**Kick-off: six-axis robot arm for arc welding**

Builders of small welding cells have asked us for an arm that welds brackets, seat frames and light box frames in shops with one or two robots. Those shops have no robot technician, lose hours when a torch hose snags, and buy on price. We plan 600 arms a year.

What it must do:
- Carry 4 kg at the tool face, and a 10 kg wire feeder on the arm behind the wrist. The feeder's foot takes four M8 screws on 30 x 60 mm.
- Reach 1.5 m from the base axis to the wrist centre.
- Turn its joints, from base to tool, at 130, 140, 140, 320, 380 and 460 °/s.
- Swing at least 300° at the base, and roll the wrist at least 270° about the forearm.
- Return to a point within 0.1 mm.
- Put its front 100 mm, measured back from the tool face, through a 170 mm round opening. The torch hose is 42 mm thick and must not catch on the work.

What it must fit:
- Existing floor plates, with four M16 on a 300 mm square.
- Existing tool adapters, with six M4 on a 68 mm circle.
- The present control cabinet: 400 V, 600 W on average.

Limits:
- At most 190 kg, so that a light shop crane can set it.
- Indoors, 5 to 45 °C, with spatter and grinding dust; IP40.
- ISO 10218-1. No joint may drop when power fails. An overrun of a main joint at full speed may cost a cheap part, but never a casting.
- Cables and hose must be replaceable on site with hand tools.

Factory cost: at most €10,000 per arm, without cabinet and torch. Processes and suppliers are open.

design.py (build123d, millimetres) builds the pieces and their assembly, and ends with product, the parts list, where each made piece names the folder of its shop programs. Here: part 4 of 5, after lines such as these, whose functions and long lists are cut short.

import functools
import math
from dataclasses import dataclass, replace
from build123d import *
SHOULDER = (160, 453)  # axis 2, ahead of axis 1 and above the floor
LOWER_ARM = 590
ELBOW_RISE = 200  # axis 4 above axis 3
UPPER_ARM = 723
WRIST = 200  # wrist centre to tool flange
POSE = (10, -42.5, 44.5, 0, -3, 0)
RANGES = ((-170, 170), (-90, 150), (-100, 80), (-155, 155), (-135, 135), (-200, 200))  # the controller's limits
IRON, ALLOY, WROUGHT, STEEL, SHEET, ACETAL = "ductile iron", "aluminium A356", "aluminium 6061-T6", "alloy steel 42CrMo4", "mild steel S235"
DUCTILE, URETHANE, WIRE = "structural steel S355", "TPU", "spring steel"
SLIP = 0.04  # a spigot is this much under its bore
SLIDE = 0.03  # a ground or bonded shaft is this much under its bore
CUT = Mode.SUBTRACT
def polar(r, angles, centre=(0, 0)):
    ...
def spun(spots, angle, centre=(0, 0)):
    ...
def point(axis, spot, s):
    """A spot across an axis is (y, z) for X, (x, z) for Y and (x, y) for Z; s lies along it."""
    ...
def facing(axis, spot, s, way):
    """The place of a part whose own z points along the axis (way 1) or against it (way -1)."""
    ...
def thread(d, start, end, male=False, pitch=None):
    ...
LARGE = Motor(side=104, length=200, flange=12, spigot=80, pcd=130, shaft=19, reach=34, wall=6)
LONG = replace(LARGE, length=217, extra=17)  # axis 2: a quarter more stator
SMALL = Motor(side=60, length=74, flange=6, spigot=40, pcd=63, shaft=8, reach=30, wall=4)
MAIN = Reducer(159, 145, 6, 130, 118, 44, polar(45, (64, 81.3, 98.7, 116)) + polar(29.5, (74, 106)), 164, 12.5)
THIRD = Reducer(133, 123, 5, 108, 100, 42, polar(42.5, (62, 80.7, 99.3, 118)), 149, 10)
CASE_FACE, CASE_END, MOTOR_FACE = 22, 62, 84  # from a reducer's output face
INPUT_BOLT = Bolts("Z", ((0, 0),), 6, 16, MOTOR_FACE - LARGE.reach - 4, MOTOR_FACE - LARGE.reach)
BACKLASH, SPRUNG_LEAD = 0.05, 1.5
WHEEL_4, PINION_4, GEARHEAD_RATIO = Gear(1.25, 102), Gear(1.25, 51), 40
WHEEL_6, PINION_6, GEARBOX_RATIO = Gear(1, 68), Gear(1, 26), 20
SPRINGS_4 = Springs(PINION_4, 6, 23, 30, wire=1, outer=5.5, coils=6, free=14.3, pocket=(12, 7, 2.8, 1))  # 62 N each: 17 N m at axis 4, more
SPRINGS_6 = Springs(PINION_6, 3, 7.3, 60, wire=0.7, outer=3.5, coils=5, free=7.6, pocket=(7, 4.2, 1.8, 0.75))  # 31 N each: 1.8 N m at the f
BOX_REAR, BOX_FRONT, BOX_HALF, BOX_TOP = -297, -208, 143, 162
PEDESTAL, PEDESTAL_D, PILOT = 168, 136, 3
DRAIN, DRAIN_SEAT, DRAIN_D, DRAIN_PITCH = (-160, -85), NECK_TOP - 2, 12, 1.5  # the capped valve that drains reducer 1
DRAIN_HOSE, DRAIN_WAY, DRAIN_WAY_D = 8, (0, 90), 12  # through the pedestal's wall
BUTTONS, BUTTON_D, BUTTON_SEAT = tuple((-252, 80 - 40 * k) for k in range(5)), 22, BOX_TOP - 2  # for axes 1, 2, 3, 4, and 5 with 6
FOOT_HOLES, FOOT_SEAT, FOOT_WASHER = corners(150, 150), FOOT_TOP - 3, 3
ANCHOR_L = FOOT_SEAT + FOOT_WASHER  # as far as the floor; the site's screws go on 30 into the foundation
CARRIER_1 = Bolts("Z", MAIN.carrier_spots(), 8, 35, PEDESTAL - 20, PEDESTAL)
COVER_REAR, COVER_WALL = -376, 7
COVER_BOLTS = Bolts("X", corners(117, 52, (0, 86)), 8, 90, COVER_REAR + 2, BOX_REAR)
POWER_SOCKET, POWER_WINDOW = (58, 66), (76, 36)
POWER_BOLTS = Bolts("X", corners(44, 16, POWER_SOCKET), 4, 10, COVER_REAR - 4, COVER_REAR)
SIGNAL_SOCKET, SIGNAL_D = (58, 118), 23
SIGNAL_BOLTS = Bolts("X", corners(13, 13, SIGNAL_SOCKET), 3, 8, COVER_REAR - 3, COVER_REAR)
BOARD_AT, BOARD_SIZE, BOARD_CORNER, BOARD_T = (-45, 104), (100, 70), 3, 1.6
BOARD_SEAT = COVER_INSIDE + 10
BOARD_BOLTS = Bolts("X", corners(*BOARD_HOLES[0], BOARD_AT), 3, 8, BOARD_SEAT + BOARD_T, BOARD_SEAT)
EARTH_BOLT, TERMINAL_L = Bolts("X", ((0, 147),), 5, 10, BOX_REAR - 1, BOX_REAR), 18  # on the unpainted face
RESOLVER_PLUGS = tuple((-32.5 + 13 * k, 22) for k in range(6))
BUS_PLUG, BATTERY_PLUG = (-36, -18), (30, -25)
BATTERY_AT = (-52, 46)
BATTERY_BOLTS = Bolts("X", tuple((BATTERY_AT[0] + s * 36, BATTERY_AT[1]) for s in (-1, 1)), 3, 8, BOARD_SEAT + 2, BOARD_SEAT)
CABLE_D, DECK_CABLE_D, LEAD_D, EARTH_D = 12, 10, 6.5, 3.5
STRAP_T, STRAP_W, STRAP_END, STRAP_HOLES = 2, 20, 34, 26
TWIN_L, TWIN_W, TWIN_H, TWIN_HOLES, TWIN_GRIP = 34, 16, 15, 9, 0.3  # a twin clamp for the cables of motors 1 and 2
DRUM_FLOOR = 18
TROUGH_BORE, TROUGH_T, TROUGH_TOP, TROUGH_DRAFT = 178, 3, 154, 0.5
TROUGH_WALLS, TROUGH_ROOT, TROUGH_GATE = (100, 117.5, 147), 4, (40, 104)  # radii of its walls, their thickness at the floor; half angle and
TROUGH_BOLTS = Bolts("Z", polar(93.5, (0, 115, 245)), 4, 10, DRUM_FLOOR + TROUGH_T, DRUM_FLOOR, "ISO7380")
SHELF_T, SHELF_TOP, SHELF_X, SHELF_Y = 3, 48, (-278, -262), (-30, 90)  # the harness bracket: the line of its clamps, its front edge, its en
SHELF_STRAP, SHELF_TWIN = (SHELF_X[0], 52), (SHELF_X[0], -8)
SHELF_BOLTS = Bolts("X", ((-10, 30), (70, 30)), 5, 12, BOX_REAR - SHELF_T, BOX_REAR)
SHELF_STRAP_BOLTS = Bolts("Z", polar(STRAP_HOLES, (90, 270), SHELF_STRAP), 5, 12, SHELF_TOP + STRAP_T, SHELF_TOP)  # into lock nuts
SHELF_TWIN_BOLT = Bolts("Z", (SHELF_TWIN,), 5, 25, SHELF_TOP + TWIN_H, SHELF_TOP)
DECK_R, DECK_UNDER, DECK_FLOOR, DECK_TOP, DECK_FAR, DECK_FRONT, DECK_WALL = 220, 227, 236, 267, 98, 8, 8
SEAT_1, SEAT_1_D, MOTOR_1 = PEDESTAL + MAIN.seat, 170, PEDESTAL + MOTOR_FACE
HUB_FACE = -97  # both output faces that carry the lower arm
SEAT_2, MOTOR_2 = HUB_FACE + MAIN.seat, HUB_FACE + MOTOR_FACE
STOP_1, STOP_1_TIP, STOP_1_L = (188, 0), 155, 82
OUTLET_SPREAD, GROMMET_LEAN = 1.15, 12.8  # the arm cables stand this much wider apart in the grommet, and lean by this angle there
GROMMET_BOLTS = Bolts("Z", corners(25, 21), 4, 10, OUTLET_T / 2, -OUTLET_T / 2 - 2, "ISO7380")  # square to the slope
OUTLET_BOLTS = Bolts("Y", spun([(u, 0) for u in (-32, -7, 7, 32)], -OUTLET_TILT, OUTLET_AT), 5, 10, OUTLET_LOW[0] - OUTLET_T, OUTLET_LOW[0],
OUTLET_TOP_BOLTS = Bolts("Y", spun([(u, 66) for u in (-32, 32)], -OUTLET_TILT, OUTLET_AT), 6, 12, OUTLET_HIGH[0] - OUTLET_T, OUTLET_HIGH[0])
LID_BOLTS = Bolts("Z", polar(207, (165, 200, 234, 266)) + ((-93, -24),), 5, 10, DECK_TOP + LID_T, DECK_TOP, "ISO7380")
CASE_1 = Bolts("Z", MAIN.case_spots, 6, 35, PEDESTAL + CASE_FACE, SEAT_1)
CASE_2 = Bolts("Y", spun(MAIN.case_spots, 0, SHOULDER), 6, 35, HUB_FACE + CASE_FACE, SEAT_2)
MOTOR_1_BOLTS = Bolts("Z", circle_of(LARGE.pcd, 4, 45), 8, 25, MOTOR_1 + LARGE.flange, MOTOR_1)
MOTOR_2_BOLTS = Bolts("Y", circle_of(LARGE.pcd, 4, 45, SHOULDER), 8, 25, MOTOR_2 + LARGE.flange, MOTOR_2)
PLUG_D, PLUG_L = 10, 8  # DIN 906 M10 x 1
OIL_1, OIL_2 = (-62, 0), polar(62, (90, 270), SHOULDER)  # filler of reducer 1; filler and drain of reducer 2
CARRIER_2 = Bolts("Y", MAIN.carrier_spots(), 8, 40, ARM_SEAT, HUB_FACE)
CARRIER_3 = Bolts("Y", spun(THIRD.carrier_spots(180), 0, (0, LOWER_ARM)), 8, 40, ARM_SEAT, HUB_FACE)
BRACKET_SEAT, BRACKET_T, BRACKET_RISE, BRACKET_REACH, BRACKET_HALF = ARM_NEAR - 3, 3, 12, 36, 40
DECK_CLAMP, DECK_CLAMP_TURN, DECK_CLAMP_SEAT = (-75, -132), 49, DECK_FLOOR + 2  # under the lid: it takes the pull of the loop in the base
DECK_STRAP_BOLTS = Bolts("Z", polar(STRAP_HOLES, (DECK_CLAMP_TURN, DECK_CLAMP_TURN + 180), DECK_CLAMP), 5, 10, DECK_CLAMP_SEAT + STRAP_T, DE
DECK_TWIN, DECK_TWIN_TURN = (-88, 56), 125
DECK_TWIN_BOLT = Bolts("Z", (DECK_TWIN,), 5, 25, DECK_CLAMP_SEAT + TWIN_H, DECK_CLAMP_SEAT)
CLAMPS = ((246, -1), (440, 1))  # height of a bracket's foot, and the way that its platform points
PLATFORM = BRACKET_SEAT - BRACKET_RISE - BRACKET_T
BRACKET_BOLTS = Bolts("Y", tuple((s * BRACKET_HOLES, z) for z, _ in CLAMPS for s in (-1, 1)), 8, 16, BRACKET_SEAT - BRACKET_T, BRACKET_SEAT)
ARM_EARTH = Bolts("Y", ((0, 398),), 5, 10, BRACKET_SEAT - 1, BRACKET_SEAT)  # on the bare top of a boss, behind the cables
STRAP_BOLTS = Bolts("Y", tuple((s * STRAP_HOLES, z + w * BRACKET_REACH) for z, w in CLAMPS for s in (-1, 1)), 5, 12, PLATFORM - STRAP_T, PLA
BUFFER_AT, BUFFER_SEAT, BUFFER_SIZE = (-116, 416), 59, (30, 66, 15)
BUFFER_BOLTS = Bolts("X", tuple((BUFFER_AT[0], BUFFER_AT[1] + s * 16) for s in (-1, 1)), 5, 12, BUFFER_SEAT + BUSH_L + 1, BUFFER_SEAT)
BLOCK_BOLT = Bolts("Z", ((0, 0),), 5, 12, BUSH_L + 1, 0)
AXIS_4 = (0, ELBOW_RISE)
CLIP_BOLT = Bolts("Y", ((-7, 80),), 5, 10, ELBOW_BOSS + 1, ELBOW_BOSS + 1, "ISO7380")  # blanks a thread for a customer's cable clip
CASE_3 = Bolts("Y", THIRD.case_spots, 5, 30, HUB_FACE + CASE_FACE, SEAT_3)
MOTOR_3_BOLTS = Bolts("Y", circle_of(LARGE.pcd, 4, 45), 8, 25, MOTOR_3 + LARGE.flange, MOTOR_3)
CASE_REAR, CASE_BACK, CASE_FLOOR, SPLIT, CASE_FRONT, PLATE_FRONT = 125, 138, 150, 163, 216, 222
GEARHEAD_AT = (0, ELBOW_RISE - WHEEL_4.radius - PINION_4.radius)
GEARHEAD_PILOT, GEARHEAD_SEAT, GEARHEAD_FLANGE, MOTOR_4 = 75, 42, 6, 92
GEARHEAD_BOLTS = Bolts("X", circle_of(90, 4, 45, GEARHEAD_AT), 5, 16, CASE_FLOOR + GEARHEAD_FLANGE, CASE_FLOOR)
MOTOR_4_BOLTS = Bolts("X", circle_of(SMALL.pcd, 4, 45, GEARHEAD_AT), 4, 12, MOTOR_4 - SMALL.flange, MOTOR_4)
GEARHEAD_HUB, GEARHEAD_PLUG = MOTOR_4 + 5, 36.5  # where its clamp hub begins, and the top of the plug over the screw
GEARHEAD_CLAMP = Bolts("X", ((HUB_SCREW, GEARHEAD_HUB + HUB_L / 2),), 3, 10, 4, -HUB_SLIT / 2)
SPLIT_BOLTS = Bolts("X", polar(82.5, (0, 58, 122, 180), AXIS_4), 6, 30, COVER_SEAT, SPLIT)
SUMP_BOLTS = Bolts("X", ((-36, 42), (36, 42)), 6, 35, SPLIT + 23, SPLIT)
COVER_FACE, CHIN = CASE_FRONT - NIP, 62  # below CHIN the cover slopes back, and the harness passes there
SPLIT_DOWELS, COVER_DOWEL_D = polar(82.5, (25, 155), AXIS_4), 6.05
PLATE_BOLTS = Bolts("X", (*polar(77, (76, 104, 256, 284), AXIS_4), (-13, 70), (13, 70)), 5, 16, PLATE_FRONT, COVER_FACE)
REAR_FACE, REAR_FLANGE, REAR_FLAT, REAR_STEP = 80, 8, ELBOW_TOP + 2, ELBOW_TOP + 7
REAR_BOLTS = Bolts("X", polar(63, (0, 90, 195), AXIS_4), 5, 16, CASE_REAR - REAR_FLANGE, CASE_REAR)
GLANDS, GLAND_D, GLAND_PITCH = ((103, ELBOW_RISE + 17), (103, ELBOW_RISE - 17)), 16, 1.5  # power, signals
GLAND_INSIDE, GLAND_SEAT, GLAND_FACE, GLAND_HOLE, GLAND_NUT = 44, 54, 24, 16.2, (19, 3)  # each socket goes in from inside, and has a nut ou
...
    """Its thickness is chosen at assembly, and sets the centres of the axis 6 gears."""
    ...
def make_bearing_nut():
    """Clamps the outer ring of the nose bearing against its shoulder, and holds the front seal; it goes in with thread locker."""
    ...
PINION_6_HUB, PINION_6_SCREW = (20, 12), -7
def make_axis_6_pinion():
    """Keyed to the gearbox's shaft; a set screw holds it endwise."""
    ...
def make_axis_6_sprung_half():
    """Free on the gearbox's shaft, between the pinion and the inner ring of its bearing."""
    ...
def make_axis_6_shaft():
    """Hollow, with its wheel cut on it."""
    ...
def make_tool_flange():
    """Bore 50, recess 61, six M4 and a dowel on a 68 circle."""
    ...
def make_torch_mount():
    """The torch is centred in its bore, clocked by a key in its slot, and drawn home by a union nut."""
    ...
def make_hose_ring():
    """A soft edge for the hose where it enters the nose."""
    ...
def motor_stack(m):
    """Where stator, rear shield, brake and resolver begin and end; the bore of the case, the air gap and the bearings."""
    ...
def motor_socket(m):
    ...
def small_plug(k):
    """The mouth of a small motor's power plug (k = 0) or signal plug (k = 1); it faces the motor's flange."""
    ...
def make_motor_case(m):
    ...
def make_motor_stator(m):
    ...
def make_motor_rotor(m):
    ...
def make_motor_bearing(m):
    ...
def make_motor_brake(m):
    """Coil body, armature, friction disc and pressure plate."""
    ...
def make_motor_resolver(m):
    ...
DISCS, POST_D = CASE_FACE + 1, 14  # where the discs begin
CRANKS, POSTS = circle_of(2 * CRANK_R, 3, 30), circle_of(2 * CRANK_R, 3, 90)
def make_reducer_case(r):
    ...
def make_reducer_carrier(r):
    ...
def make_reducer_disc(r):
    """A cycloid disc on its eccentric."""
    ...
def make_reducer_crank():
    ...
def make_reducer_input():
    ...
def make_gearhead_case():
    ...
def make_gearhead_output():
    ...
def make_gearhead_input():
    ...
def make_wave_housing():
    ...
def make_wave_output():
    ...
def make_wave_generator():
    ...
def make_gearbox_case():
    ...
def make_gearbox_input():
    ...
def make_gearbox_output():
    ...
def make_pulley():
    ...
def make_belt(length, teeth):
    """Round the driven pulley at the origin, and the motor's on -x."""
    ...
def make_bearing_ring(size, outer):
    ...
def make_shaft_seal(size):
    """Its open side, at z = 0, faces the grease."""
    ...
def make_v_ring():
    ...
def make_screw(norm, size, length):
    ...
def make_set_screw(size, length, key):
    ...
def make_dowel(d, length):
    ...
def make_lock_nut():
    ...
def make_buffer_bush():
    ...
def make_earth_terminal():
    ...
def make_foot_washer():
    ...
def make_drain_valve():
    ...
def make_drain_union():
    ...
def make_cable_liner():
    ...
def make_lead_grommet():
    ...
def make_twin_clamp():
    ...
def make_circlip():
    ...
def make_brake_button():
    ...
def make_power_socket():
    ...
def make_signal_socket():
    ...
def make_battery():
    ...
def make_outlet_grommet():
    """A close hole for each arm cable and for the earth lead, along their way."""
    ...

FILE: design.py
def make_lead_socket(mate, long):
    """Its collar lies on z = 0; mate: the thread that takes the plug."""
    wall, (body, end) = GLAND_SEAT - GLAND_INSIDE, GLAND_BODY
    nut, back = wall + GLAND_NUT[1] + 2, end - GLAND_INSIDE
    return turned("Z", ((0, back), (body, back, 2), (body, -3), (body + 3, -3), (body + 3, 0), (GLAND_D, 0), (GLAND_D, nut), (mate, nut), (mate, wall + long, 1), (0, wall + long)))


def make_socket_nut():
    flats, thick = GLAND_NUT
    with BuildPart() as nut:
        with BuildSketch():
            RegularPolygon(flats / 2, 6, major_radius=False)
            Circle(GLAND_D / 2, mode=CUT)
        extrude(amount=thick)
    return nut.part


def make_shock_sensor():
    (wide, deep), spigot, rear = TORCH_KEY, FLANGE_BORE - SLIP, MOUNT_NOSE - 14
    foot = ((HOSE_D + 2, rear), (spigot - 1, rear), (spigot, rear + 0.5), (spigot, MOUNT_NOSE), (58, MOUNT_NOSE), (58, UNION_END - 3), (54, UNION_END - 3))
    with BuildPart() as sensor:
        add(turned("Z", (*foot, (54, 260), (61, 260), (61, 277, 4), (44, 290, 2), (35, 290), (35, 316, 3), (24, NECK_START, 1), (NECK_D, NECK_START), (NECK_D, 296), (8, 296), (8, MOUNT_NOSE), (HOSE_D + 2, MOUNT_NOSE))))
        add(prism("Z", around((0, 26), (wide - SLIDE) / 2, 2.5), MOUNT_NOSE - deep + 0.5, MOUNT_NOSE))  # key
    return sensor.part


def make_union_nut():
    return turned("Z", ((MOUNT_THREAD, MOUNT_END + 0.5), (72, MOUNT_END + 0.5), (72, UNION_END, 2), (54.2, UNION_END), (54.2, UNION_END - 3), (MOUNT_THREAD, UNION_END - 3)))


def make_sensor_sleeve():
    return ring("Z", 54, 60, UNION_END + 0.5, 260)


def neck_end():
    a = math.radians(NECK_ANGLE)
    bend = Vector(NECK_BEND + NECK_R * math.sin(a), 0, NECK_R * (math.cos(a) - 1))
    return Plane(bend + Vector(math.cos(a), 0, -math.sin(a)) * NECK_RUN, x_dir=(0, 1, 0), z_dir=(math.cos(a), 0, -math.sin(a)))


def make_torch_neck():
    end = neck_end()
    with BuildPart() as neck:
        with BuildLine():
            run = Line((296, 0, 0), (NECK_BEND, 0, 0))
            bend = TangentArc(run @ 1, end.origin - end.z_dir * NECK_RUN, tangent=(1, 0, 0))
            Line(bend @ 1, end.origin)
        with BuildSketch(Plane.YZ.offset(296)):
            Circle(NECK_D / 2)
            Circle(3, mode=CUT)
        sweep()
        with BuildSketch(end):
            Circle(NECK_STUD[0] / 2)
            Circle(3, mode=CUT)
        extrude(amount=NECK_STUD[1])
    return neck.part


def make_tip_holder():
    """With the gas diffuser and the contact tip."""
    (stud, deep), (size, long) = NECK_STUD, NOZZLE_THREAD
    socket = ((6, deep + 2), (stud, deep + 2), (stud, 0))
    return turned("Z", (*socket, (NOZZLE_D - 2, 0), (NOZZLE_D, 2), (NOZZLE_D, HOLDER_L), (size, HOLDER_L), (size, HOLDER_L + long), (11, 46), (11, 74), (8, 74), (6, TORCH_TIP - 2), (1.4, TORCH_TIP - 2), (1.4, 74), (6, 70)))


def make_gas_nozzle():
    return turned("Z", ((NOZZLE_THREAD[0], HOLDER_L), (NOZZLE_D, HOLDER_L), (NOZZLE_D, 46), (NOZZLE_D + 1, 47), (NOZZLE_D + 1, 84), (NOZZLE_D - 1, TORCH_TIP), (NOZZLE_THREAD[0], TORCH_TIP)))


# ---- Where the units stand
FRAME, ARM, ELBOW, UPPER, TILT, FLANGE = (AT[link] for link in ("frame", "lower arm", "elbow", "upper arm", "wrist", "flange"))
ALONG_X = facing("X", (0, 0), 0, 1)
REDUCER_AT = (FRAME * Pos(0, 0, PEDESTAL), FRAME * facing("Y", SHOULDER, HUB_FACE, 1), ELBOW * facing("Y", (0, 0), HUB_FACE, 1))
CARRIER_AT = (Pos(0, 0, PEDESTAL), ARM * facing("Y", (0, 0), HUB_FACE, 1) * Rot(0, 0, 180), ARM * facing("Y", (0, LOWER_ARM), HUB_FACE, 1))
INPUT_AT = [place * Rot(0, 0, turn) for place, turn in zip(REDUCER_AT, (90, 90, -90))]  # the sockets face the harness
LARGE_AT = [place * Pos(0, 0, MOTOR_FACE) for place in INPUT_AT]
GEARHEAD = ELBOW * facing("X", GEARHEAD_AT, 0, 1)
SMALL_AT = [ELBOW * facing("X", GEARHEAD_AT, MOTOR_4, -1), *(UPPER * facing("Y", (x, 0), BEAM_FAR, -1) * Rot(0, 0, 180) for x in WRIST_MOTORS)]
PINION_4_AT, SPRUNG_4_AT = (GEARHEAD * Rot(0, 0, 90 + s * PINION_4.angle(BACKLASH)) for s in (-1, 1))  # each half bears on its own flank
WHEEL_4_AT = UPPER * ALONG_X * Pos(0, 0, WHEEL_4_X[0])
PINION_6_AT, SPRUNG_6_AT = (TILT * facing("X", (GEARBOX_Y, 0), 0, 1) * Rot(0, 0, 180 / PINION_6.teeth + s * PINION_6.angle(BACKLASH)) for s in (-1, 1))
WAVE, PIVOT_AT = UPPER * Pos(UPPER_ARM, 0, 0), UPPER * facing("Y", (UPPER_ARM, 0), 0, 1)
PULLEY_AT = [*(place * Pos(0, 0, BEAM_FAR - y) for place, (*_, y) in zip(SMALL_AT[1:], BELTS)), PIVOT_AT * Pos(0, 0, BELTS[1][2])]
SET_SCREW_L = 6
SET_SCREW_AT = [place * facing("X", (0, 0), PIVOT_FLAT + SET_SCREW_L, 1) for place in (*PULLEY_AT, PINION_6_AT * Pos(0, 0, WHEEL_6_X[0] + PINION_6_SCREW) * Rot(0, 0, 90))]
PLUG_AT = (FRAME * facing("Z", OIL_1, MOTOR_1, 1), *(FRAME * facing("Y", spot, MOTOR_2, 1) for spot in OIL_2), ELBOW * facing("X", (OIL_3, 0), -MOTOR_3_BOSS, -1), ELBOW * facing("Z", (0, OIL_3), -MOTOR_3_BOSS, -1),
           ELBOW * facing("X", OIL_4, COVER_FACE, 1), ELBOW * facing("Z", FILLER_4, FILLER_4_TOP, 1), UPPER * facing("Y", WRIST_PLUG, HATCH_SEAT - 1, -1),
           GEARHEAD * facing("X", GEARHEAD_CLAMP.spots[0], GEARHEAD_PLUG, 1))
STOP_AT = FRAME * Pos(*STOP_1, STOP_1_TIP)
TERMINAL_AT = (facing("X", EARTH_BOLT.spots[0], BOX_REAR, -1), ARM * facing("Y", ARM_EARTH.spots[0], ARM_EARTH.face, -1) * Rot(0, 0, -90))
BRACKET_AT = [ARM * facing("Y", (0, z), BRACKET_SEAT, -1) * Rot(0, 0, 90 - 90 * way) for z, way in CLAMPS]

STRAP_AT = [*(place * Pos(0, BRACKET_REACH, BRACKET_RISE + BRACKET_T) for place in BRACKET_AT), FRAME * Pos(*DECK_CLAMP, DECK_CLAMP_SEAT) * Rot(0, 0, DECK_CLAMP_TURN),
            ELBOW * facing("Y", ELBOW_CLAMP, ELBOW_CLAMP_SEAT, -1) * Rot(0, 0, ELBOW_CLAMP_TILT), Pos(*SHELF_STRAP, SHELF_TOP) * Rot(0, 0, 90)]
TWIN_AT = (Pos(*SHELF_TWIN, SHELF_TOP) * Rot(0, 0, 90), FRAME * Pos(*DECK_TWIN, DECK_CLAMP_SEAT) * Rot(0, 0, DECK_TWIN_TURN))
BOARD = facing("X", BOARD_AT, BOARD_SEAT, 1)
INPUT_BOLTS, BLOCK_BOLTS = [replace(INPUT_BOLT) for _ in INPUT_AT], [replace(BLOCK_BOLT) for _ in BLOCK_AT]

# Every pattern of screws, with the body that carries it.
FASTENERS = {
    "base": (CARRIER_1, EARTH_BOLT, COVER_BOLTS, POWER_BOLTS, SIGNAL_BOLTS, BOARD_BOLTS, BATTERY_BOLTS, TROUGH_BOLTS, SHELF_BOLTS, SHELF_STRAP_BOLTS, SHELF_TWIN_BOLT),
    "frame": (CASE_1, CASE_2, MOTOR_1_BOLTS, MOTOR_2_BOLTS, DECK_STRAP_BOLTS, DECK_TWIN_BOLT, LID_BOLTS, OUTLET_BOLTS, OUTLET_TOP_BOLTS),
    "outlet": (GROMMET_BOLTS,),
    "lower arm": (CARRIER_2, CARRIER_3, BRACKET_BOLTS, STRAP_BOLTS, BUFFER_BOLTS, ARM_EARTH),
    **{f"block {k + 1}": (bolt,) for k, bolt in enumerate(BLOCK_BOLTS)},
    "elbow": (CASE_3, MOTOR_3_BOLTS, GEARHEAD_BOLTS, MOTOR_4_BOLTS, SPLIT_BOLTS, SUMP_BOLTS, PLATE_BOLTS, REAR_BOLTS, GUIDE_BOLTS, ELBOW_STRAP_BOLTS, CLIP_BOLT),
    **{f"rotor {k + 1}": (bolt,) for k, bolt in enumerate(INPUT_BOLTS)},
    "rotor 4": (GEARHEAD_CLAMP,),
    "pinion 4": (PINION_BOLTS,),
    "upper arm": (WHEEL_BOLTS, TUBE_BOLT, BEAM_BOLTS, LEAD_COVER_BOLTS, WAVE_BOLTS, *WRIST_MOTOR_BOLTS, *MOTOR_PLATE_BOLTS, BELT_COVER_BOLTS),
    "wave generator": (PULLEY_BOLTS,),
    "pivot shaft": (GEARBOX_CLAMP,),
    "wrist": (TILT_BOLTS, GEARBOX_PLATE_BOLTS, GEARBOX_BOLTS, RING_BOLTS),
    "flange": (FLANGE_BOLTS, MOUNT_BOLTS),
}
AT |= {"outlet": FRAME * SLOPE, "rotor 4": GEARHEAD, "pinion 4": PINION_4_AT, "wave generator": UPPER, "pivot shaft": PIVOT_AT}
AT |= {f"rotor {k + 1}": place for k, place in enumerate(INPUT_AT)} | {f"block {k + 1}": ARM * place for k, place in enumerate(BLOCK_AT)}
BODY_OF = {"outlet": "frame", **{f"block {k + 1}": "lower arm" for k in range(len(BLOCK_AT))}}
SCREW_NAMES, SCREW_PLACES, SCREW_LINK = {}, {}, {}
for link, patterns in FASTENERS.items():
    for bolts in patterns:
        piece = f"{'Cap' if bolts.norm == 'ISO4762' else 'Button'} screw M{bolts.size}x{bolts.length}"
        placed = SCREW_PLACES.setdefault(piece, (bolts, []))[1]
        SCREW_NAMES[bolts], SCREW_LINK[bolts] = [f"{piece}-{len(placed) + k + 1}" for k in range(len(bolts.spots))], link
        placed += [AT[link] * place for place in bolts.places()]


def screws(piece):
    bolts, places = SCREW_PLACES[piece]
    return copies(places, make_screw(bolts.norm, bolts.size, bolts.length))


def copies(places, piece):
    return [place * piece for place in places]


def where(place, p=(0, 0, 0)):
    return list((place * Pos(*p)).position)


def toward(place, way):
    return list(((place * Pos(*way)).position - place.position).normalized())


# ---- The harness


def on(link, p, way):
    return [link, where(AT[link], p), toward(AT[link], way)]


def bundle(link, p, way, i, j, across=None):
    """Cable (i, j) of the two by two bundle whose middle passes p; i counts across it, square to y unless given."""
    ahead = Vector(way).normalized()
    side = Vector(across) if across else Vector(0, 1, 0).cross(ahead)
    side = (side - ahead * side.dot(ahead)).normalized()
    return on(link, tuple(Vector(p) + (side * i + ahead.cross(side) * j) * (CABLE_D / 2 + 0.1)), way)


def lane(k):
    return (TROUGH_WALLS[k] + TROUGH_WALLS[k + 1]) / 2


def base_loop(pin, clamp, r, layer, hand):
    """From the power socket through a clamp on the harness bracket, along the trough's floor, up in a rolling bend, and back under the frame."""
    step = (CABLE_D if hand > 0 else DECK_CABLE_D) + 0.4
    low, high = DRUM_FLOOR + TROUGH_T + step * (layer + 0.5), TROUGH_TOP - step * (layer + 0.5)
    lap = lambda link, a, s, z, rise=0: on(link, (*polar(r, (hand * a,))[0], z), (*polar(1, (hand * (a + 90 * s),))[0], rise))
    run = [on("base", p, (1, 0, 0)) for p in ((COVER_REAR + 18, POWER_SOCKET[0] + pin[0], POWER_SOCKET[1] + pin[1]), *((SHELF_X[0] + s * STRAP_W / 2, *clamp) for s in (-1, 1)))]
    bow = (high - low) / 2
    return [*run, on("base", (-190, clamp[0] - 8 * hand, low + 14), (1, 0, -0.15)), lap("base", 145, -1, low + 2, -0.05), *(lap("base", a, -1, low) for a in (110, 75, 40, 5)),
            on("base", (*polar(r, (hand * (5 - math.degrees(bow / r)),))[0], low + bow), (0, 0, 1)), *(lap("frame", a - hand * POSE[0], 1, high) for a in (5, 40, 75)), lap("frame", 105, 1, high), lap("frame", 140, 1, high + 24, 0.6)]


def round_the_case(i, j):
    """Through the strap on the gear cover, and round under its chin to the far side."""
    (u, w), r = polar(1, (ELBOW_CLAMP_TILT - 90,))[0], 42
    along, across, middle = Vector(u, 0, w), (w, 0, -u), Vector(ELBOW_CLAMP[0], ELBOW_CLAMP_SEAT - STRAP_GAP / 2, ELBOW_CLAMP[1])
    bend = [(middle + along * (STRAP_W / 2 + r * s) + Vector(0, r - r * c, 0), along * c + Vector(0, s, 0)) for c, s in polar(1, (0, 55, 110))]
    return [bundle("elbow", tuple(p), tuple(way), i, j, across) for p, way in ((middle - along * STRAP_W / 2, along), *bend, ((217, 44, 30), (-0.35, 1, 0.1)), ((184, 104, 50), (-1, 0.6, 0.55)))]


def up_the_arm(i, j):
    """From the base to the middle of the lower arm. It bows out at the shoulder, for the whole range."""
    x, z, y = -133 - 6.3 * j, 249.5 - 6.2 * i, PLATFORM - STRAP_GAP / 2
    window, (z0, w0) = where(SLOPE), CLAMPS[0]
    along = (*polar(1, (DECK_CLAMP_TURN - 90,))[0], 0)
    strap = [bundle("frame", (*spot, DECK_CLAMP_SEAT + STRAP_GAP / 2), along, i, -j) for spot in polar(STRAP_W / 2, (DECK_CLAMP_TURN + 90, DECK_CLAMP_TURN - 90), DECK_CLAMP)]
    clamp = (SHELF_STRAP[1] + 6.1 * j, SHELF_TOP + STRAP_GAP / 2 + 6.1 * i)
    return [*base_loop((18 + 7 * j, 7 * i), clamp, lane(1) + 6.1 * j, (1 + i) / 2, 1), on("frame", (x, 15, z - 40), (0, -1, 0.75)), on("frame", (x + 5, -62 - 2 * j, z), (0.35, -1, 0.1)),
            *strap, bundle("frame", (20, -170, 249.5), (1, 0, 0), i, -j), bundle("frame", window, (0.5, -0.15, 0.87), OUTLET_SPREAD * i, -OUTLET_SPREAD * j),
            bundle("frame", (130, -242, 400), (0.16, -0.35, 1), i, -j), bundle("frame", (111, -248, 514), (-0.45, 0.3, 1), i, -j),
            bundle("lower arm", (0, y, z0 + w0 * BRACKET_REACH - 12), (0, 0, 1), i, -j), bundle("lower arm", (0, y, z0 - 20), (0, 0, 1), i, -j), bundle("lower arm", (12, y + 10, 335), (0, 0, 1), i, -j)]


def arm_cable(i, j):
    """Base to elbow: one of the four cables on the lower arm. It bows out at the elbow too."""
    y, (z1, w1) = PLATFORM - STRAP_GAP / 2, CLAMPS[1]
    return [*up_the_arm(i, j), bundle("lower arm", (0, y, z1 + 20), (0, 0, 1), i, -j), bundle("lower arm", (0, y, z1 + w1 * BRACKET_REACH + 12), (0, 0, 1), i, -j),
            bundle("elbow", (40, -208, 14), (0.05, -0.05, 1), i, -j), bundle("elbow", (100, -130, 114), (0.8, 1, 0.25), i, -j), *round_the_case(i, -j)]


def into(link, place, m, back=0):
    """The end of a cable at a large motor's socket."""
    x, _, z = motor_socket(m)
    return [link, where(place, (x + back, 0, z)), toward(place, (-1, 0, 0))]


def plugged(link, place, k):
    """The end of a lead in a small motor's plug."""
    return [link, where(place, small_plug(k)), toward(place, (0, 0, 1))]


def deck_cable(layer):
    """Base to frame, round the other side of the pedestal, through the twin clamp on the deck, and up behind motor 1."""
    side, y, along = TWIN_HOLES * (2 * layer - 1), 62 + 10 * layer, (*polar(1, (DECK_TWIN_TURN - 90,))[0], 0)
    clamp = [on("frame", (*spot, DECK_CLAMP_SEAT + TWIN_H / 2), along) for spot in spun([(side, s * TWIN_W / 2) for s in (1, -1)], DECK_TWIN_TURN, DECK_TWIN)]
    rise = [on("frame", (-112, v + 20 * layer, z - 5 * layer), way) for v, z, way in ((-36, 208, (-0.05, 1, 1.1)), (10, 246, (0.15, 1, 0.4)))]
    return [*base_loop((-24, 14 * layer - 7), (SHELF_TWIN[1] - side, SHELF_TOP + TWIN_H / 2), lane(0), layer, -1), *rise,
            *clamp, on("frame", (-50 + 12 * layer, y, 259), (1, 0.05, 0.4)), on("frame", (-20 + 16 * layer, y, 305), (0.1, 0, 1))]


def wrist_lead(k, motor):
    """Power (k = 0) or signals of motor 5 or 6: from its socket through the lead sleeve, in a loose coil round the guide tube, and through the grommet to the motor."""
    s, outer, (x, z) = 1 - 2 * k, motor == 5, GLANDS[k]
    side, row = s * (outer - 0.5) * LEAD_D, s * LEAD_D * (0.52 + 1.04 * outer)  # its place in its pair, and among the four
    y, dz = spun([(LEAD_WAY_TOP - LEAD_D / 2, side)], LEAD_WAYS[k])[0]
    run = [on("elbow", p, (1, 0, 0)) for p in ((x + GLAND_BODY[0] / 2, GLAND_OUTLET, z + side), *((end, y, ELBOW_RISE + dz) for end in LEAD_SLEEVE))]
    (x0, x1), steps = COIL_X, round(6 * COIL_TURNS)
    for n in range(-k, steps + 1):
        link, (u, v) = "elbow" if 2 * n < steps else "upper arm", polar(1, (90 + 60 * n,))[0]
        run.append(on(link, (x0 + (x1 - x0) * n / steps - row, COIL_R * u, COIL_R * v + ELBOW_RISE * (link == "elbow")), ((x1 - x0) / COIL_TURNS / (2 * math.pi * COIL_R), -v, u)))
    u, v = polar(1, (310,))[0]
    run.append(on("upper arm", (x1 + 4 - row, COIL_R * u, COIL_R * v), (0.2, -v, u)))
    beam = (((400, 58, 24), (1, 0.5, 0.3)), ((455, 84, 35.5), (1, 0.35, 0)), ((520, 103, 35), (1, 0.1, -0.1)), ((549, 95, 19), (0.6, -0.8, -0.6))) if outer else (((395, 62, 6), (1, 1.4, 0.1)), ((425, 100, 11), (1, 0.1, 0.05)))
    return [*run, *(on("upper arm", (end, LEAD_ROW, row), (1, 0, 0)) for end in (TUBE_FRONT, BEAM_FLANGE)),
            *(on("upper arm", (x, y, s * z), (u, v, s * w)) for (x, y, z), (u, v, w) in beam), plugged("upper arm", SMALL_AT[motor - 4], k)]


def box_lead(start, end, way=(-1, 0, 0), d=3):
    return {"d": d, "finish": "grey plastic", "through": [on("base", start, (1, 0, 0)), on("base", end, way)]}


def harness():
    black = lambda d, through: {"d": d, "finish": "black rubber", "through": through}
    plug = lambda spot: where(BOARD, (*spot, BOARD_T + 7))
    to_socket = lambda k: [on("elbow", (128, 138 - 16 * k, 145), (-0.5, 0.1, 1)), on("elbow", (GLANDS[k][0], 104, GLANDS[k][1]), (0, -1, 0)), on("elbow", (GLANDS[k][0], GLAND_SEAT + LEAD_SOCKETS[k][1], GLANDS[k][1]), (0, -1, 0))]
    fork = lambda dz: on("elbow", (102, 98, GEARHEAD_AT[1] + dz), (-0.7, -1, 0))
    inside = COVER_REAR + 18
    return [
        black(DECK_CABLE_D, [*deck_cable(0), on("frame", (-4, 122, 398), (0, 0, 1)), into("frame", LARGE_AT[0], LARGE, 25), into("frame", LARGE_AT[0], LARGE)]),
        black(DECK_CABLE_D, [*deck_cable(1), on("frame", (70, 145, 338), (1, 0.8, -0.1)), into("frame", LARGE_AT[1], LONG, 12), into("frame", LARGE_AT[1], LONG)]),
        black(CABLE_D, [*arm_cable(1, 1), on("elbow", (70, 160, 120), (-1, 0.2, 0.2)), into("elbow", LARGE_AT[2], LARGE, 14), into("elbow", LARGE_AT[2], LARGE)]),
        black(CABLE_D, [*arm_cable(1, -1), fork(0)]),
        *(black(LEAD_D, [fork(3 - 6 * k), plugged("elbow", SMALL_AT[0], k)]) for k in (0, 1)),
        black(CABLE_D, [*arm_cable(-1, 1), *to_socket(0)]),
        black(CABLE_D, [*arm_cable(-1, -1), *to_socket(1)]),
        *(black(LEAD_D, wrist_lead(k, motor)) for motor in (5, 6) for k in (0, 1)),
        {"d": EARTH_D, "finish": "green plastic", "through": [*up_the_arm(0, 0), ["lower arm", where(TERMINAL_AT[1], (TERMINAL_L, 0, 2.7)), toward(ARM, (0, 0, 1))]]},
        black(DRAIN_HOSE, [on("base", (0, 0, CARRIER_1.seat - 16), (0, 0, -1)), on("base", (-45, *DRAIN_WAY), (-1, 0, 0)), on("base", (-90, *DRAIN_WAY), (-1, 0, 0)), on("base", (-148, -48, 72), (-0.5, -1, -0.1)), on("base", (*DRAIN, DRAIN_SEAT - 20), (0, 0, 1))]),
        {"d": HOSE_D, "finish": "black plastic", "through": [on("elbow", (REAR_FACE, 0, ELBOW_RISE), (1, 0, 0)), on("upper arm", (TUBE_FRONT, 0, -3), (1, 0, -0.04)), on("upper arm", (545, 0, -19), (1, 0, 0)), on("wrist", (RING_REAR, 0, 0), (1, 0, 0)), on("flange", (MOUNT_NOSE, 0, 0), (1, 0, 0))]},
        *(box_lead((inside, POWER_SOCKET[0] - 30 + 4 * k, POWER_SOCKET[1] + 14), plug(spot)) for k, spot in enumerate(RESOLVER_PLUGS)),
        {**box_lead((inside, POWER_SOCKET[0] + 32, POWER_SOCKET[1] + 14), (BOX_REAR - 3, TERMINAL_L, EARTH_BOLT.spots[0][1]), (0, -1, 0), EARTH_D), "finish": "green plastic"},
        box_lead((COVER_REAR + 16, *SIGNAL_SOCKET), plug(BUS_PLUG), d=4),
        *(box_lead((BOARD_SEAT + 18, BATTERY_AT[0] + 24 + s, BATTERY_AT[1]), plug((BATTERY_PLUG[0] + s, BATTERY_PLUG[1])), d=1.5) for s in (-1, 1)),
        *(box_lead((inside, POWER_SOCKET[0] + 3.2 * (2 - k), POWER_SOCKET[1] + 14), (*spot, BUTTON_SEAT - 34), (0, 0, 1)) for k, spot in enumerate(BUTTONS)),
    ]


if __name__ == "__main__":
    motor_bearings = lambda m, places: [place * Pos(0, 0, z) for place in places for z in (0, motor_stack(m)[1][0])]
    discs = lambda r, places: [place * Pos(0, 0, DISCS + k * r.disc) * Rot(0, 0, 120 * k) for place in places for k in (0, 1)]
    cranks = lambda places: [place * Pos(*spot) for place in places for spot in CRANKS]
    nuts = [*(ARM * facing("Y", spot, PLATFORM + BRACKET_T, 1) for spot in STRAP_BOLTS.spots), *(facing("Z", spot, SHELF_TOP - SHELF_T, -1) for spot in SHELF_STRAP_BOLTS.spots + SHELF_TWIN_BOLT.spots)]
    assembly = Compound(children=[
        Location() * make_base(),  # Base-1
        Location() * make_connector_cover(),  # Connector cover-1
        BOARD * make_measurement_board(),  # Measurement board-1
        facing("X", BATTERY_AT, BOARD_SEAT, 1) * make_battery(),  # Battery-1
        facing("X", POWER_SOCKET, COVER_REAR, -1) * make_power_socket(),  # Power socket-1
        facing("X", SIGNAL_SOCKET, COVER_REAR, -1) * make_signal_socket(),  # Signal socket-1
        *copies([Pos(*spot, BUTTON_SEAT) for spot in BUTTONS], make_brake_button()),  # Brake release button
        *copies(TERMINAL_AT, make_earth_terminal()),  # Earth terminal
        Pos(*DRAIN, DRAIN_SEAT) * make_drain_valve(),  # Drain valve-1
        Location() * make_cable_trough(),  # Cable trough-1
        Location() * make_harness_bracket(),  # Harness bracket-1
        *copies(TWIN_AT, make_twin_clamp()),  # Twin clamp
        facing("Z", (0, 0), CARRIER_1.seat, -1) * make_drain_union(),  # Drain union-1
        *copies([Pos(*spot, FOOT_SEAT) for spot in FOOT_HOLES], make_foot_washer()),  # Foot washer
        *copies([Pos(*spot, FOOT_SEAT + FOOT_WASHER) for spot in FOOT_HOLES], make_screw("ISO4762", 16, ANCHOR_L)),  # Anchor screw
        FRAME * make_frame(),  # Frame-1
        FRAME * Pos(0, 0, DECK_TOP) * make_deck_lid(),  # Deck lid-1
        FRAME * OUTLET * make_outlet_plate(),  # Outlet plate-1
        FRAME * SLOPE * make_outlet_grommet(),  # Outlet grommet-1
        FRAME * pad_place() * make_frame_pad(),  # Frame pad-1
        STOP_AT * make_frame_stop_pin(),  # Frame stop pin-1
        STOP_AT * make_stop_bumper(),  # Stop bumper-1
        *copies(REDUCER_AT[:2], make_reducer_case(MAIN)),  # Main reducer case
        *copies(CARRIER_AT[:2], make_reducer_carrier(MAIN)),  # Main reducer carrier
        *copies(discs(MAIN, CARRIER_AT[:2]), make_reducer_disc(MAIN)),  # Main reducer disc
        *copies(cranks(CARRIER_AT[:2]), make_reducer_crank()),  # Main reducer crank
        *copies(INPUT_AT[:2], make_reducer_input()),  # Main reducer input gear
        REDUCER_AT[2] * make_reducer_case(THIRD),  # Elbow reducer case-1
        CARRIER_AT[2] * make_reducer_carrier(THIRD),  # Elbow reducer carrier-1
        *copies(discs(THIRD, CARRIER_AT[2:]), make_reducer_disc(THIRD)),  # Elbow reducer disc
        *copies(cranks(CARRIER_AT[2:]), make_reducer_crank()),  # Elbow reducer crank
        INPUT_AT[2] * make_reducer_input(),  # Elbow reducer input gear-1
        *copies(LARGE_AT[::2], make_motor_case(LARGE)),  # Large motor case
        *copies(LARGE_AT[::2], make_motor_stator(LARGE)),  # Large motor stator
        *copies(LARGE_AT[::2], make_motor_rotor(LARGE)),  # Large motor rotor
        *copies(motor_bearings(LARGE, LARGE_AT[::2]), make_motor_bearing(LARGE)),  # Large motor bearing
        *copies(LARGE_AT[::2], make_motor_brake(LARGE)),  # Large motor brake
        *copies(LARGE_AT[::2], make_motor_resolver(LARGE)),  # Large motor resolver
        LARGE_AT[1] * make_motor_case(LONG),  # Shoulder motor case-1
        LARGE_AT[1] * make_motor_stator(LONG),  # Shoulder motor stator-1
        LARGE_AT[1] * make_motor_rotor(LONG),  # Shoulder motor rotor-1
        *copies(motor_bearings(LONG, LARGE_AT[1:2]), make_motor_bearing(LONG)),  # Shoulder motor bearing
        LARGE_AT[1] * make_motor_brake(LONG),  # Shoulder motor brake-1
        LARGE_AT[1] * make_motor_resolver(LONG),  # Shoulder motor resolver-1
        *copies(SMALL_AT, make_motor_case(SMALL)),  # Small motor case
        *copies(SMALL_AT, make_motor_stator(SMALL)),  # Small motor stator
        *copies(SMALL_AT, make_motor_rotor(SMALL)),  # Small motor rotor
        *copies(motor_bearings(SMALL, SMALL_AT), make_motor_bearing(SMALL)),  # Small motor bearing
        *copies(SMALL_AT, make_motor_brake(SMALL)),  # Small motor brake
        *copies(SMALL_AT, make_motor_resolver(SMALL)),  # Small motor resolver
        *copies(PLUG_AT, make_set_screw(PLUG_D, PLUG_L, 5)),  # Oil plug

        ARM * make_lower_arm(),  # Lower arm-1
        *copies(BRACKET_AT, make_cable_bracket()),  # Cable bracket
        *copies(STRAP_AT, make_cable_strap()),  # Cable strap
        *copies(STRAP_AT, make_cable_liner()),  # Cable liner
        ARM * facing("X", BUFFER_AT, BUFFER_SEAT, 1) * make_arm_buffer(),  # Arm buffer-1
        *copies([ARM * place for place in BLOCK_AT], make_stop_block()),  # Stop block
        *copies([ARM * place for place in (*(facing("X", spot, BUFFER_SEAT, 1) for spot in BUFFER_BOLTS.spots), *BLOCK_AT)], make_buffer_bush()),  # Buffer bush
        *copies(nuts, make_lock_nut()),  # Lock nut
        ELBOW * make_elbow_housing(),  # Elbow housing-1
        ELBOW * make_gear_cover(),  # Gear cover-1
        ELBOW * facing("X", AXIS_4, 0, 1) * make_bearing_sleeve(),  # Bearing sleeve-1
        *copies([ELBOW * facing("X", spot, SPLIT - 9, 1) for spot in SPLIT_DOWELS], make_dowel(6, 16)),  # Cover dowel
        ELBOW * facing("X", AXIS_4, CASE_FRONT, 1) * make_bearing_plate(),  # Bearing plate-1
        ELBOW * make_rear_cover(),  # Rear cover-1
        ELBOW * facing("X", AXIS_4, 0, 1) * make_guide_tube(),  # Guide tube-1
        ELBOW * facing("X", AXIS_4, 0, 1) * make_lead_sleeve(),  # Lead sleeve-1
        ELBOW * facing("Y", GLANDS[0], GLAND_INSIDE, 1) * make_lead_socket(*LEAD_SOCKETS[0]),  # Wrist power socket-1
        ELBOW * facing("Y", GLANDS[1], GLAND_INSIDE, 1) * make_lead_socket(*LEAD_SOCKETS[1]),  # Wrist signal socket-1
        *copies([ELBOW * facing("Y", spot, GLAND_SEAT, 1) for spot in GLANDS], make_socket_nut()),  # Socket nut
        GEARHEAD * make_gearhead_case(),  # Gearhead case-1
        GEARHEAD * make_gearhead_input(),  # Gearhead input-1
        PINION_4_AT * make_gearhead_output(),  # Gearhead output-1
        PINION_4_AT * Pos(0, 0, PINION_4_X[0]) * make_axis_4_pinion(),  # Axis 4 pinion-1
        SPRUNG_4_AT * Pos(0, 0, SPRUNG_4_X[0]) * make_axis_4_sprung_half(),  # Axis 4 sprung half-1
        *copies([PINION_4_AT * place for place in SPRINGS_4.places(SPRUNG_4_X[0])], make_pinion_spring(SPRINGS_4)),  # Axis 4 spring
        PINION_4_AT * Pos(0, 0, SPRUNG_4_X[1] + CIRCLIP[2] - CIRCLIP[1]) * make_circlip(),  # Pinion circlip-1
        WHEEL_4_AT * make_axis_4_wheel(),  # Axis 4 wheel-1
        UPPER * facing("X", WHEEL_DOWEL[0], WHEEL_4_SEAT - WHEEL_DOWEL_L / 2, 1) * make_dowel(WHEEL_DOWEL_D, WHEEL_DOWEL_L),  # Wheel dowel-1
        UPPER * make_tubular_shaft(),  # Tubular shaft-1
        UPPER * ALONG_X * make_v_ring(),  # V-ring-1
        UPPER * ALONG_X * Pos(0, 0, FRONT_BEARING[3]) * make_bearing_ring(FRONT_BEARING, True),  # Front bearing outer ring-1
        UPPER * ALONG_X * Pos(0, 0, FRONT_BEARING[3]) * make_bearing_ring(FRONT_BEARING, False),  # Front bearing inner ring-1
        UPPER * ALONG_X * Pos(0, 0, REAR_BEARING[3]) * make_bearing_ring(REAR_BEARING, True),  # Rear bearing outer ring-1
        UPPER * ALONG_X * Pos(0, 0, REAR_BEARING[3]) * make_bearing_ring(REAR_BEARING, False),  # Rear bearing inner ring-1
        UPPER * facing("X", (0, 0), SEAL_4[3] + SEAL_4[2], -1) * make_shaft_seal(SEAL_4),  # Axis 4 seal-1
        UPPER * make_beam(),  # Beam-1
        UPPER * facing("X", BEAM_DOWEL[0], TUBE_FRONT - BEAM_DOWEL_L / 2, 1) * make_dowel(6, BEAM_DOWEL_L),  # Beam dowel-1
        UPPER * make_lead_grommet(),  # Lead grommet-1
        UPPER * facing("Y", (0, 0), LEAD_SEAT, -1) * make_lead_cover(),  # Lead cover-1
        *copies([UPPER * facing("X", spot, KEY_HOLE_X[0], 1) for spot in KEY_HOLES], make_set_screw(KEY_PLUG_D, KEY_PLUG_L, 6)),  # Key hole plug
        UPPER * make_belt_cover(),  # Belt cover-1
        *copies([UPPER * facing("Y", (x, 0), BEAM_FAR, 1) for x in WRIST_MOTORS], make_motor_plate()),  # Motor plate
        *copies(PULLEY_AT, make_pulley()),  # Pulley
        *copies(SET_SCREW_AT, make_set_screw(4, SET_SCREW_L, 2)),  # Set screw
        PIVOT_AT * Pos(0, 0, BELTS[0][2]) * make_belt(*BELTS[0][:2]),  # Axis 5 belt-1
        PIVOT_AT * Pos(0, 0, BELTS[1][2]) * make_belt(*BELTS[1][:2]),  # Axis 6 belt-1
        WAVE * make_wave_housing(),  # Strain wave housing-1
        TILT * make_wave_output(),  # Strain wave output-1
        WAVE * make_wave_generator(),  # Wave generator-1
        PIVOT_AT * Pos(0, 0, WAVE_IN) * make_axis_5_pulley(),  # Axis 5 pulley-1
        PIVOT_AT * Pos(0, 0, PULLEY_END - PIVOT_BEARING[2]) * make_bearing_ring(PIVOT_BEARING, True),  # Pivot bearing outer ring-1
        PIVOT_AT * Pos(0, 0, PULLEY_END - PIVOT_BEARING[2]) * make_bearing_ring(PIVOT_BEARING, False),  # Pivot bearing inner ring-1
        PIVOT_AT * Pos(0, 0, PIVOT[0]) * make_pivot_shaft(),  # Pivot shaft-1
        TILT * make_tilt_housing(),  # Tilt housing-1
        TILT * facing("Y", (0, 0), GEARBOX_TOP, -1) * make_gearbox_shim(),  # Gearbox shim-1
        TILT * make_gearbox_plate(),  # Gearbox plate-1
        TILT * make_gearbox_case(),  # Gearbox case-1
        PIVOT_AT * make_gearbox_input(),  # Gearbox input-1
        PINION_6_AT * make_gearbox_output(),  # Gearbox output-1
        PINION_6_AT * Pos(0, 0, WHEEL_6_X[0]) * make_axis_6_pinion(),  # Axis 6 pinion-1
        SPRUNG_6_AT * Pos(0, 0, SPRUNG_6_X[0]) * make_axis_6_sprung_half(),  # Axis 6 sprung half-1
        *copies([PINION_6_AT * place for place in SPRINGS_6.places(SPRUNG_6_X[0])], make_pinion_spring(SPRINGS_6)),  # Axis 6 spring
        PINION_6_AT * Pos(0, 0, PINION_BEARING[3]) * make_bearing_ring(PINION_BEARING, True),  # Pinion bearing outer ring-1
        PINION_6_AT * Pos(0, 0, PINION_BEARING[3]) * make_bearing_ring(PINION_BEARING, False),  # Pinion bearing inner ring-1
        TILT * ALONG_X * make_hose_ring(),  # Hose ring-1
        FLANGE * ALONG_X * make_axis_6_shaft(),  # Axis 6 shaft-1
        TILT * ALONG_X * Pos(0, 0, NOSE_BEARING[3]) * make_bearing_ring(NOSE_BEARING, True),  # Nose bearing outer ring-1
        TILT * ALONG_X * Pos(0, 0, NOSE_BEARING[3]) * make_bearing_ring(NOSE_BEARING, False),  # Nose bearing inner ring-1
        TILT * ALONG_X * make_bearing_nut(),  # Bearing nut-1
        TILT * facing("X", (0, 0), NOSE_LIP, -1) * make_shaft_seal(REAR_SEAL_6),  # Axis 6 rear seal-1
        FLANGE * facing("X", SHAFT_DOWEL[0], SHAFT_6_END - SHAFT_DOWEL_L / 2, 1) * make_dowel(SHAFT_DOWEL_D, SHAFT_DOWEL_L),  # Shaft dowel-1
        TILT * ALONG_X * Pos(0, 0, SEAL_6[3]) * make_shaft_seal(SEAL_6),  # Axis 6 seal-1
        FLANGE * ALONG_X * make_tool_flange(),  # Tool flange-1
        FLANGE * facing("X", MOUNT_DOWEL[0], WRIST - 5, 1) * make_dowel(4, 10),  # Flange dowel-1
        FLANGE * ALONG_X * make_torch_mount(),  # Torch mount-1
        FLANGE * ALONG_X * make_shock_sensor(),  # Shock sensor-1
        FLANGE * ALONG_X * make_union_nut(),  # Union nut-1
        FLANGE * ALONG_X * make_sensor_sleeve(),  # Sensor sleeve-1
        FLANGE * make_torch_neck(),  # Torch neck-1
        FLANGE * Location(neck_end()) * make_tip_holder(),  # Tip holder-1
        FLANGE * Location(neck_end()) * make_gas_nozzle(),  # Gas nozzle-1
        *screws("Cap screw M2.5x16"),  # Cap screw M2.5x16
        *screws("Cap screw M3x8"),  # Cap screw M3x8
        *screws("Cap screw M3x10"),  # Cap screw M3x10
        *screws("Cap screw M3x14"),  # Cap screw M3x14
        *screws("Cap screw M3x20"),  # Cap screw M3x20
        *screws("Cap screw M4x10"),  # Cap screw M4x10
        *screws("Cap screw M4x12"),  # Cap screw M4x12
        *screws("Cap screw M4x16"),  # Cap screw M4x16
        *screws("Cap screw M4x40"),  # Cap screw M4x40
        *screws("Cap screw M5x10"),  # Cap screw M5x10
        *screws("Cap screw M5x12"),  # Cap screw M5x12
        *screws("Cap screw M5x16"),  # Cap screw M5x16
        *screws("Cap screw M5x20"),  # Cap screw M5x20
        *screws("Cap screw M5x25"),  # Cap screw M5x25
        *screws("Cap screw M5x30"),  # Cap screw M5x30
        *screws("Cap screw M5x45"),  # Cap screw M5x45
        *screws("Cap screw M6x12"),  # Cap screw M6x12
        *screws("Cap screw M6x16"),  # Cap screw M6x16
        *screws("Cap screw M6x25"),  # Cap screw M6x25
        *screws("Cap screw M6x30"),  # Cap screw M6x30
        *screws("Cap screw M6x35"),  # Cap screw M6x35
        *screws("Cap screw M8x16"),  # Cap screw M8x16
        *screws("Cap screw M8x25"),  # Cap screw M8x25
        *screws("Cap screw M8x35"),  # Cap screw M8x35
        *screws("Cap screw M8x40"),  # Cap screw M8x40
        *screws("Cap screw M8x90"),  # Cap screw M8x90
        *screws("Button screw M4x6"),  # Button screw M4x6
        *screws("Button screw M4x10"),  # Button screw M4x10
        *screws("Button screw M4x12"),  # Button screw M4x12
        *screws("Button screw M5x10"),  # Button screw M5x10
    ])

    X, Y, Z, BACK, NEAR, DOWN = (1, 0, 0), (0, 1, 0), (0, 0, 1), (-1, 0, 0), (0, -1, 0), (0, 0, -1)
    WHITE = "#f1f1ee paint"
    TORCH = ("Shock sensor", "Union nut", "Sensor sleeve", "Torch neck", "Tip holder", "Gas nozzle")
    MOTORS = (("Large", 1), ("Shoulder", 1), ("Large", 2), ("Small", 1), ("Small", 2), ("Small", 3))

    def made(name, material, finish, *threads, **more):
        return {name: {"folder": name.lower().replace(" ", "_"), "material": material, "finish": finish, **({"threads": list(threads)} if threads else {}), **more}}

    def bought(sold_as, *parts):
        """The parts of one unit: name, material, finish, grams and threads."""
        return {name: {"bought": sold_as, "material": material, "finish": finish, "grams": grams, **({"threads": threads} if threads else {})} for name, material, finish, grams, *threads in parts}

    def tapped(spots, d, start, end, axis="Z"):
        return [thread(d, point(axis, spot, start), point(axis, spot, end)) for spot in spots]

    def male(d, start, end, pitch=None):
        return thread(d, (0, 0, start), (0, 0, end), True, pitch)

    def servo(name, sold_as, grams, in_rotor=()):
        case, stator, rotor, bearing, brake, resolver = grams
        return bought(sold_as, (f"{name} case", "aluminium", WHITE, case), (f"{name} stator", "copper", "copper", stator), (f"{name} rotor", "steel", "bright steel", rotor, *in_rotor),
                      (f"{name} bearing", "bearing steel", "ground steel", bearing), (f"{name} brake", "steel", "blackened steel", brake), (f"{name} resolver", "steel", "brass", resolver))

    def cycloidal(name, sold_as, r, grams):
        case, carrier, disc = grams
        return bought(sold_as, (f"{name} case", "alloy steel", "#dcdcd8 paint", case), (f"{name} carrier", "alloy steel", "bright steel", carrier, *tapped(r.carrier_spots(), 8, 0, CASE_FACE - 2)),
                      (f"{name} disc", "bearing steel", "ground steel", disc), (f"{name} crank", "alloy steel", "blackened steel", 120), (f"{name} input gear", "alloy steel", "blackened steel", 80))

    def bearing(name, sold_as, grams):
        return bought(sold_as, (f"{name} outer ring", "bearing steel", "ground steel", 0.55 * grams), (f"{name} inner ring", "bearing steel", "ground steel", 0.45 * grams))

    def numbered(name, first, count=1):
        return [f"{name}-{k}" for k in range(first, first + count)]

    def stator(name, k):
        return [*(f"{name} motor {part}-{k}" for part in ("case", "stator", "brake", "resolver")), *numbered(f"{name} motor bearing", 2 * k - 1, 2)]

    def motor(name, k):
        return [*stator(name, k), f"{name} motor rotor-{k}"]

    def carrier(name, k):
        return [f"{name} reducer carrier-{k}", *numbered(f"{name} reducer disc", 2 * k - 1, 2), *numbered(f"{name} reducer crank", 3 * k - 2, 3)]

    def reducer(name, k):
        return [f"{name} reducer case-{k}", *carrier(name, k)]

    def rings(name):
        return [f"{name} bearing outer ring-1", f"{name} bearing inner ring-1"]

    def ones(*names):
        return [f"{name}-1" for name in names]

    def hinge(name, base, moves, place, axis, k=None):
        limits = {} if k is None else {"range": [end - POSE[k] for end in RANGES[k]]}
        return {"name": name, "type": "hinge", "on": base, "moves": moves, "at": where(place), "axis": toward(place, axis), **limits}

    def toward_by(place, way, travel):
        return [travel * c for c in toward(place, way)]

    def put(names, place=None, way=None, travel=None):
        return {"put": [names] if isinstance(names, str) else names, **({} if way is None else {"from": toward(place, way), "travel": travel})}

    def tighten(bolts, travel=0):
        return put(SCREW_NAMES[bolts], AT[SCREW_LINK[bolts]], point(bolts.axis, (0, 0), -bolts.way), travel or bolts.length + 5)

    def group(name, *steps):
        return {"group": name, "steps": list(steps)}

    def main_motor(k, gear, bolts, travel):
        place = INPUT_AT[k - 1]
        return [group(f"motor {k}", put(motor(*MOTORS[k - 1])), put(gear, place, DOWN, 35), tighten(INPUT_BOLTS[k - 1])), put(f"@motor {k}", place, Z, travel), tighten(bolts, 240)]

    def wrist_motor(k):
        return [group(f"motor {5 + k}", put(motor("Small", 2 + k)), put(f"Motor plate-{1 + k}", UPPER, Y, 35), tighten(WRIST_MOTOR_BOLTS[k], 85), put(f"Pulley-{1 + k}", UPPER, Y, 30), put(f"Set screw-{1 + k}", SET_SCREW_AT[k], Z, 22)),
                put(f"@motor {5 + k}", UPPER, Y, 90), tighten(MOTOR_PLATE_BOLTS[k])]

    def stop_block(k):
        place = AT[f"block {k}"]
        return [put(f"Stop block-{k}", ARM, Y, 30), put(f"Buffer bush-{k + 2}", place, Z, 45), tighten(BLOCK_BOLTS[k - 1], 50)]

    def clamp(k):
        """Closed round the harness on the bench."""
        return [group(f"clamp {k}", put(f"Cable bracket-{k}"), put(f"Cable liner-{k}", ARM, NEAR, 10), put(f"Cable strap-{k}", ARM, NEAR, 30), put(SCREW_NAMES[STRAP_BOLTS][2 * k - 2:2 * k], ARM, NEAR, 20), put(numbered("Lock nut", 2 * k - 1, 2), ARM, Y, 15)),
                put(f"@clamp {k}", ARM, NEAR, 15)]

    bodies = {
        "base": carrier("Main", 1),
        "frame": [*ones("Frame", "Deck lid", "Outlet plate", "Outlet grommet", "Frame pad"), *numbered("Main reducer case", 1, 2), *stator("Large", 1), *stator("Shoulder", 1), *numbered("Oil plug", 1, 3),
                  *ones("Frame stop pin", "Stop bumper"), "Cable strap-3", "Cable liner-3", "Twin clamp-2"],
        "lower arm": [*ones("Lower arm", "Arm buffer"), *carrier("Main", 2), *carrier("Elbow", 1), *numbered("Cable bracket", 1, 2), *numbered("Cable strap", 1, 2), *numbered("Buffer bush", 1, 6), *numbered("Lock nut", 1, 4),
                      *numbered("Cable liner", 1, 2), *numbered("Stop block", 1, 4), "Earth terminal-2"],
        "elbow": [*ones("Elbow housing", "Elbow reducer case", "Gear cover", "Bearing plate", "Rear cover", "Guide tube", "Gearhead case", "Front bearing outer ring", "Rear bearing outer ring", "Axis 4 seal"),
                  *stator("Large", 2), *stator("Small", 1), *numbered("Cover dowel", 1, 2), *ones("Wrist power socket", "Wrist signal socket", "Bearing sleeve", "Lead sleeve"), *numbered("Socket nut", 1, 2),
                  *numbered("Oil plug", 4, 4), "Oil plug-9", "Cable strap-4", "Cable liner-4"],
        "upper arm": [*ones("Tubular shaft", "Axis 4 wheel", "V-ring", "Front bearing inner ring", "Rear bearing inner ring", "Beam", "Belt cover", "Strain wave housing", "Axis 5 belt", "Axis 6 belt"),
                      *stator("Small", 2), *stator("Small", 3), *numbered("Motor plate", 1, 2), *numbered("Key hole plug", 1, 2), *ones("Beam dowel", "Wheel dowel", "Lead grommet", "Lead cover"), "Oil plug-8"],
        "wrist": ones("Tilt housing", "Strain wave output", "Gearbox plate", "Gearbox case", "Hose ring", "Nose bearing outer ring", "Bearing nut", "Axis 6 seal", "Axis 6 rear seal", "Gearbox shim", "Pinion bearing outer ring"),
        "flange": ones("Tool flange", "Axis 6 shaft", "Nose bearing inner ring", "Flange dowel", "Shaft dowel", "Torch mount", *TORCH),
        "rotor 1": ["Large motor rotor-1", "Main reducer input gear-1"],
        "rotor 2": ["Shoulder motor rotor-1", "Main reducer input gear-2"],
        "rotor 3": ["Large motor rotor-2", "Elbow reducer input gear-1"],
        "rotor 4": ones("Small motor rotor", "Gearhead input"),
        "rotor 5": ["Small motor rotor-2", "Pulley-1", "Set screw-1"],
        "rotor 6": ["Small motor rotor-3", "Pulley-2", "Set screw-2"],
        "pinion 4": [*ones("Gearhead output", "Axis 4 pinion", "Axis 4 sprung half", "Pinion circlip"), *numbered("Axis 4 spring", 1, SPRINGS_4.count)],
        "wave generator": ones("Wave generator", "Axis 5 pulley", "Pivot bearing outer ring"),
        "pivot shaft": [*ones("Pivot shaft", "Gearbox input", "Pivot bearing inner ring"), "Pulley-3", "Set screw-3"],
        "pinion 6": [*ones("Gearbox output", "Axis 6 pinion", "Axis 6 sprung half", "Pinion bearing inner ring"), *numbered("Axis 6 spring", 1, SPRINGS_6.count), "Set screw-4"],
    }
    for bolts, link in SCREW_LINK.items():
        bodies[BODY_OF.get(link, link)] += SCREW_NAMES[bolts]

    shaft_end = tapped([(0, 0)], INPUT_BOLT.size, -LARGE.reach, INPUT_BOLT.floor - MOTOR_FACE)
    gland = male(GLAND_D, GLAND_SEAT - GLAND_INSIDE + GLAND_NUT[1] + 2, 0, GLAND_PITCH)
    pair = "angular contact ball bearing 7820, 100 x 125 x 13, 30 degrees, sealed, of a pair matched back to back for 700 N preload and 26 +0 -0.05 wide"
    product = {
        "name": "Six-axis hollow-arm arc welding robot, 4 kg, 1.5 m",
        "yearly": 600,
        "pieces": {
            **made("Base", IRON, WHITE), **made("Connector cover", ALLOY, WHITE), **made("Measurement board", "FR4", "green plastic"),
            **made("Frame", IRON, WHITE), **made("Deck lid", SHEET, WHITE), **made("Outlet plate", SHEET, WHITE), **made("Frame pad", "rubber NBR", "black rubber"),
            **made("Lower arm", IRON, WHITE), **made("Cable bracket", SHEET, WHITE), **made("Cable strap", SHEET, WHITE), **made("Arm buffer", "rubber NBR", "black rubber"),
            **made("Frame stop pin", DUCTILE, "bright steel"), **made("Stop bumper", "rubber NBR", "black rubber"), **made("Stop block", URETHANE, "#e8e6de plastic"),
            **made("Cable trough", "PP", "black plastic"), **made("Harness bracket", SHEET, "zinc steel"), **made("Lead sleeve", ACETAL, "black plastic"), **made("Lead cover", SHEET, WHITE),
            **made("Bearing sleeve", STEEL, "bright steel"), **made("Axis 4 sprung half", STEEL, "bright steel"), **made("Axis 6 sprung half", STEEL, "bright steel"),
            **made("Axis 4 spring", WIRE, "bright steel"), **made("Axis 6 spring", WIRE, "bright steel"),
            **made("Elbow housing", ALLOY, WHITE), **made("Gear cover", ALLOY, WHITE), **made("Bearing plate", SHEET, WHITE), **made("Rear cover", ALLOY, WHITE), **made("Guide tube", ACETAL, "black plastic"),
            **made("Axis 4 pinion", STEEL, "bright steel"), **made("Axis 4 wheel", STEEL, "bright steel"), **made("Tubular shaft", IRON, WHITE),
            **made("Beam", ALLOY, WHITE), **made("Belt cover", ALLOY, WHITE), **made("Motor plate", SHEET, "zinc steel"), **made("Axis 5 pulley", WROUGHT, "aluminium"), **made("Pivot shaft", STEEL, "bright steel"),
            **made("Tilt housing", ALLOY, WHITE, thread(NUT_D, (NOSE[1], 0, 0), (NUT_THREAD[0], 0, 0), pitch=NUT_PITCH)), **made("Bearing nut", STEEL, "bright steel", male(NUT_D, *NUT_THREAD[::-1], NUT_PITCH)),
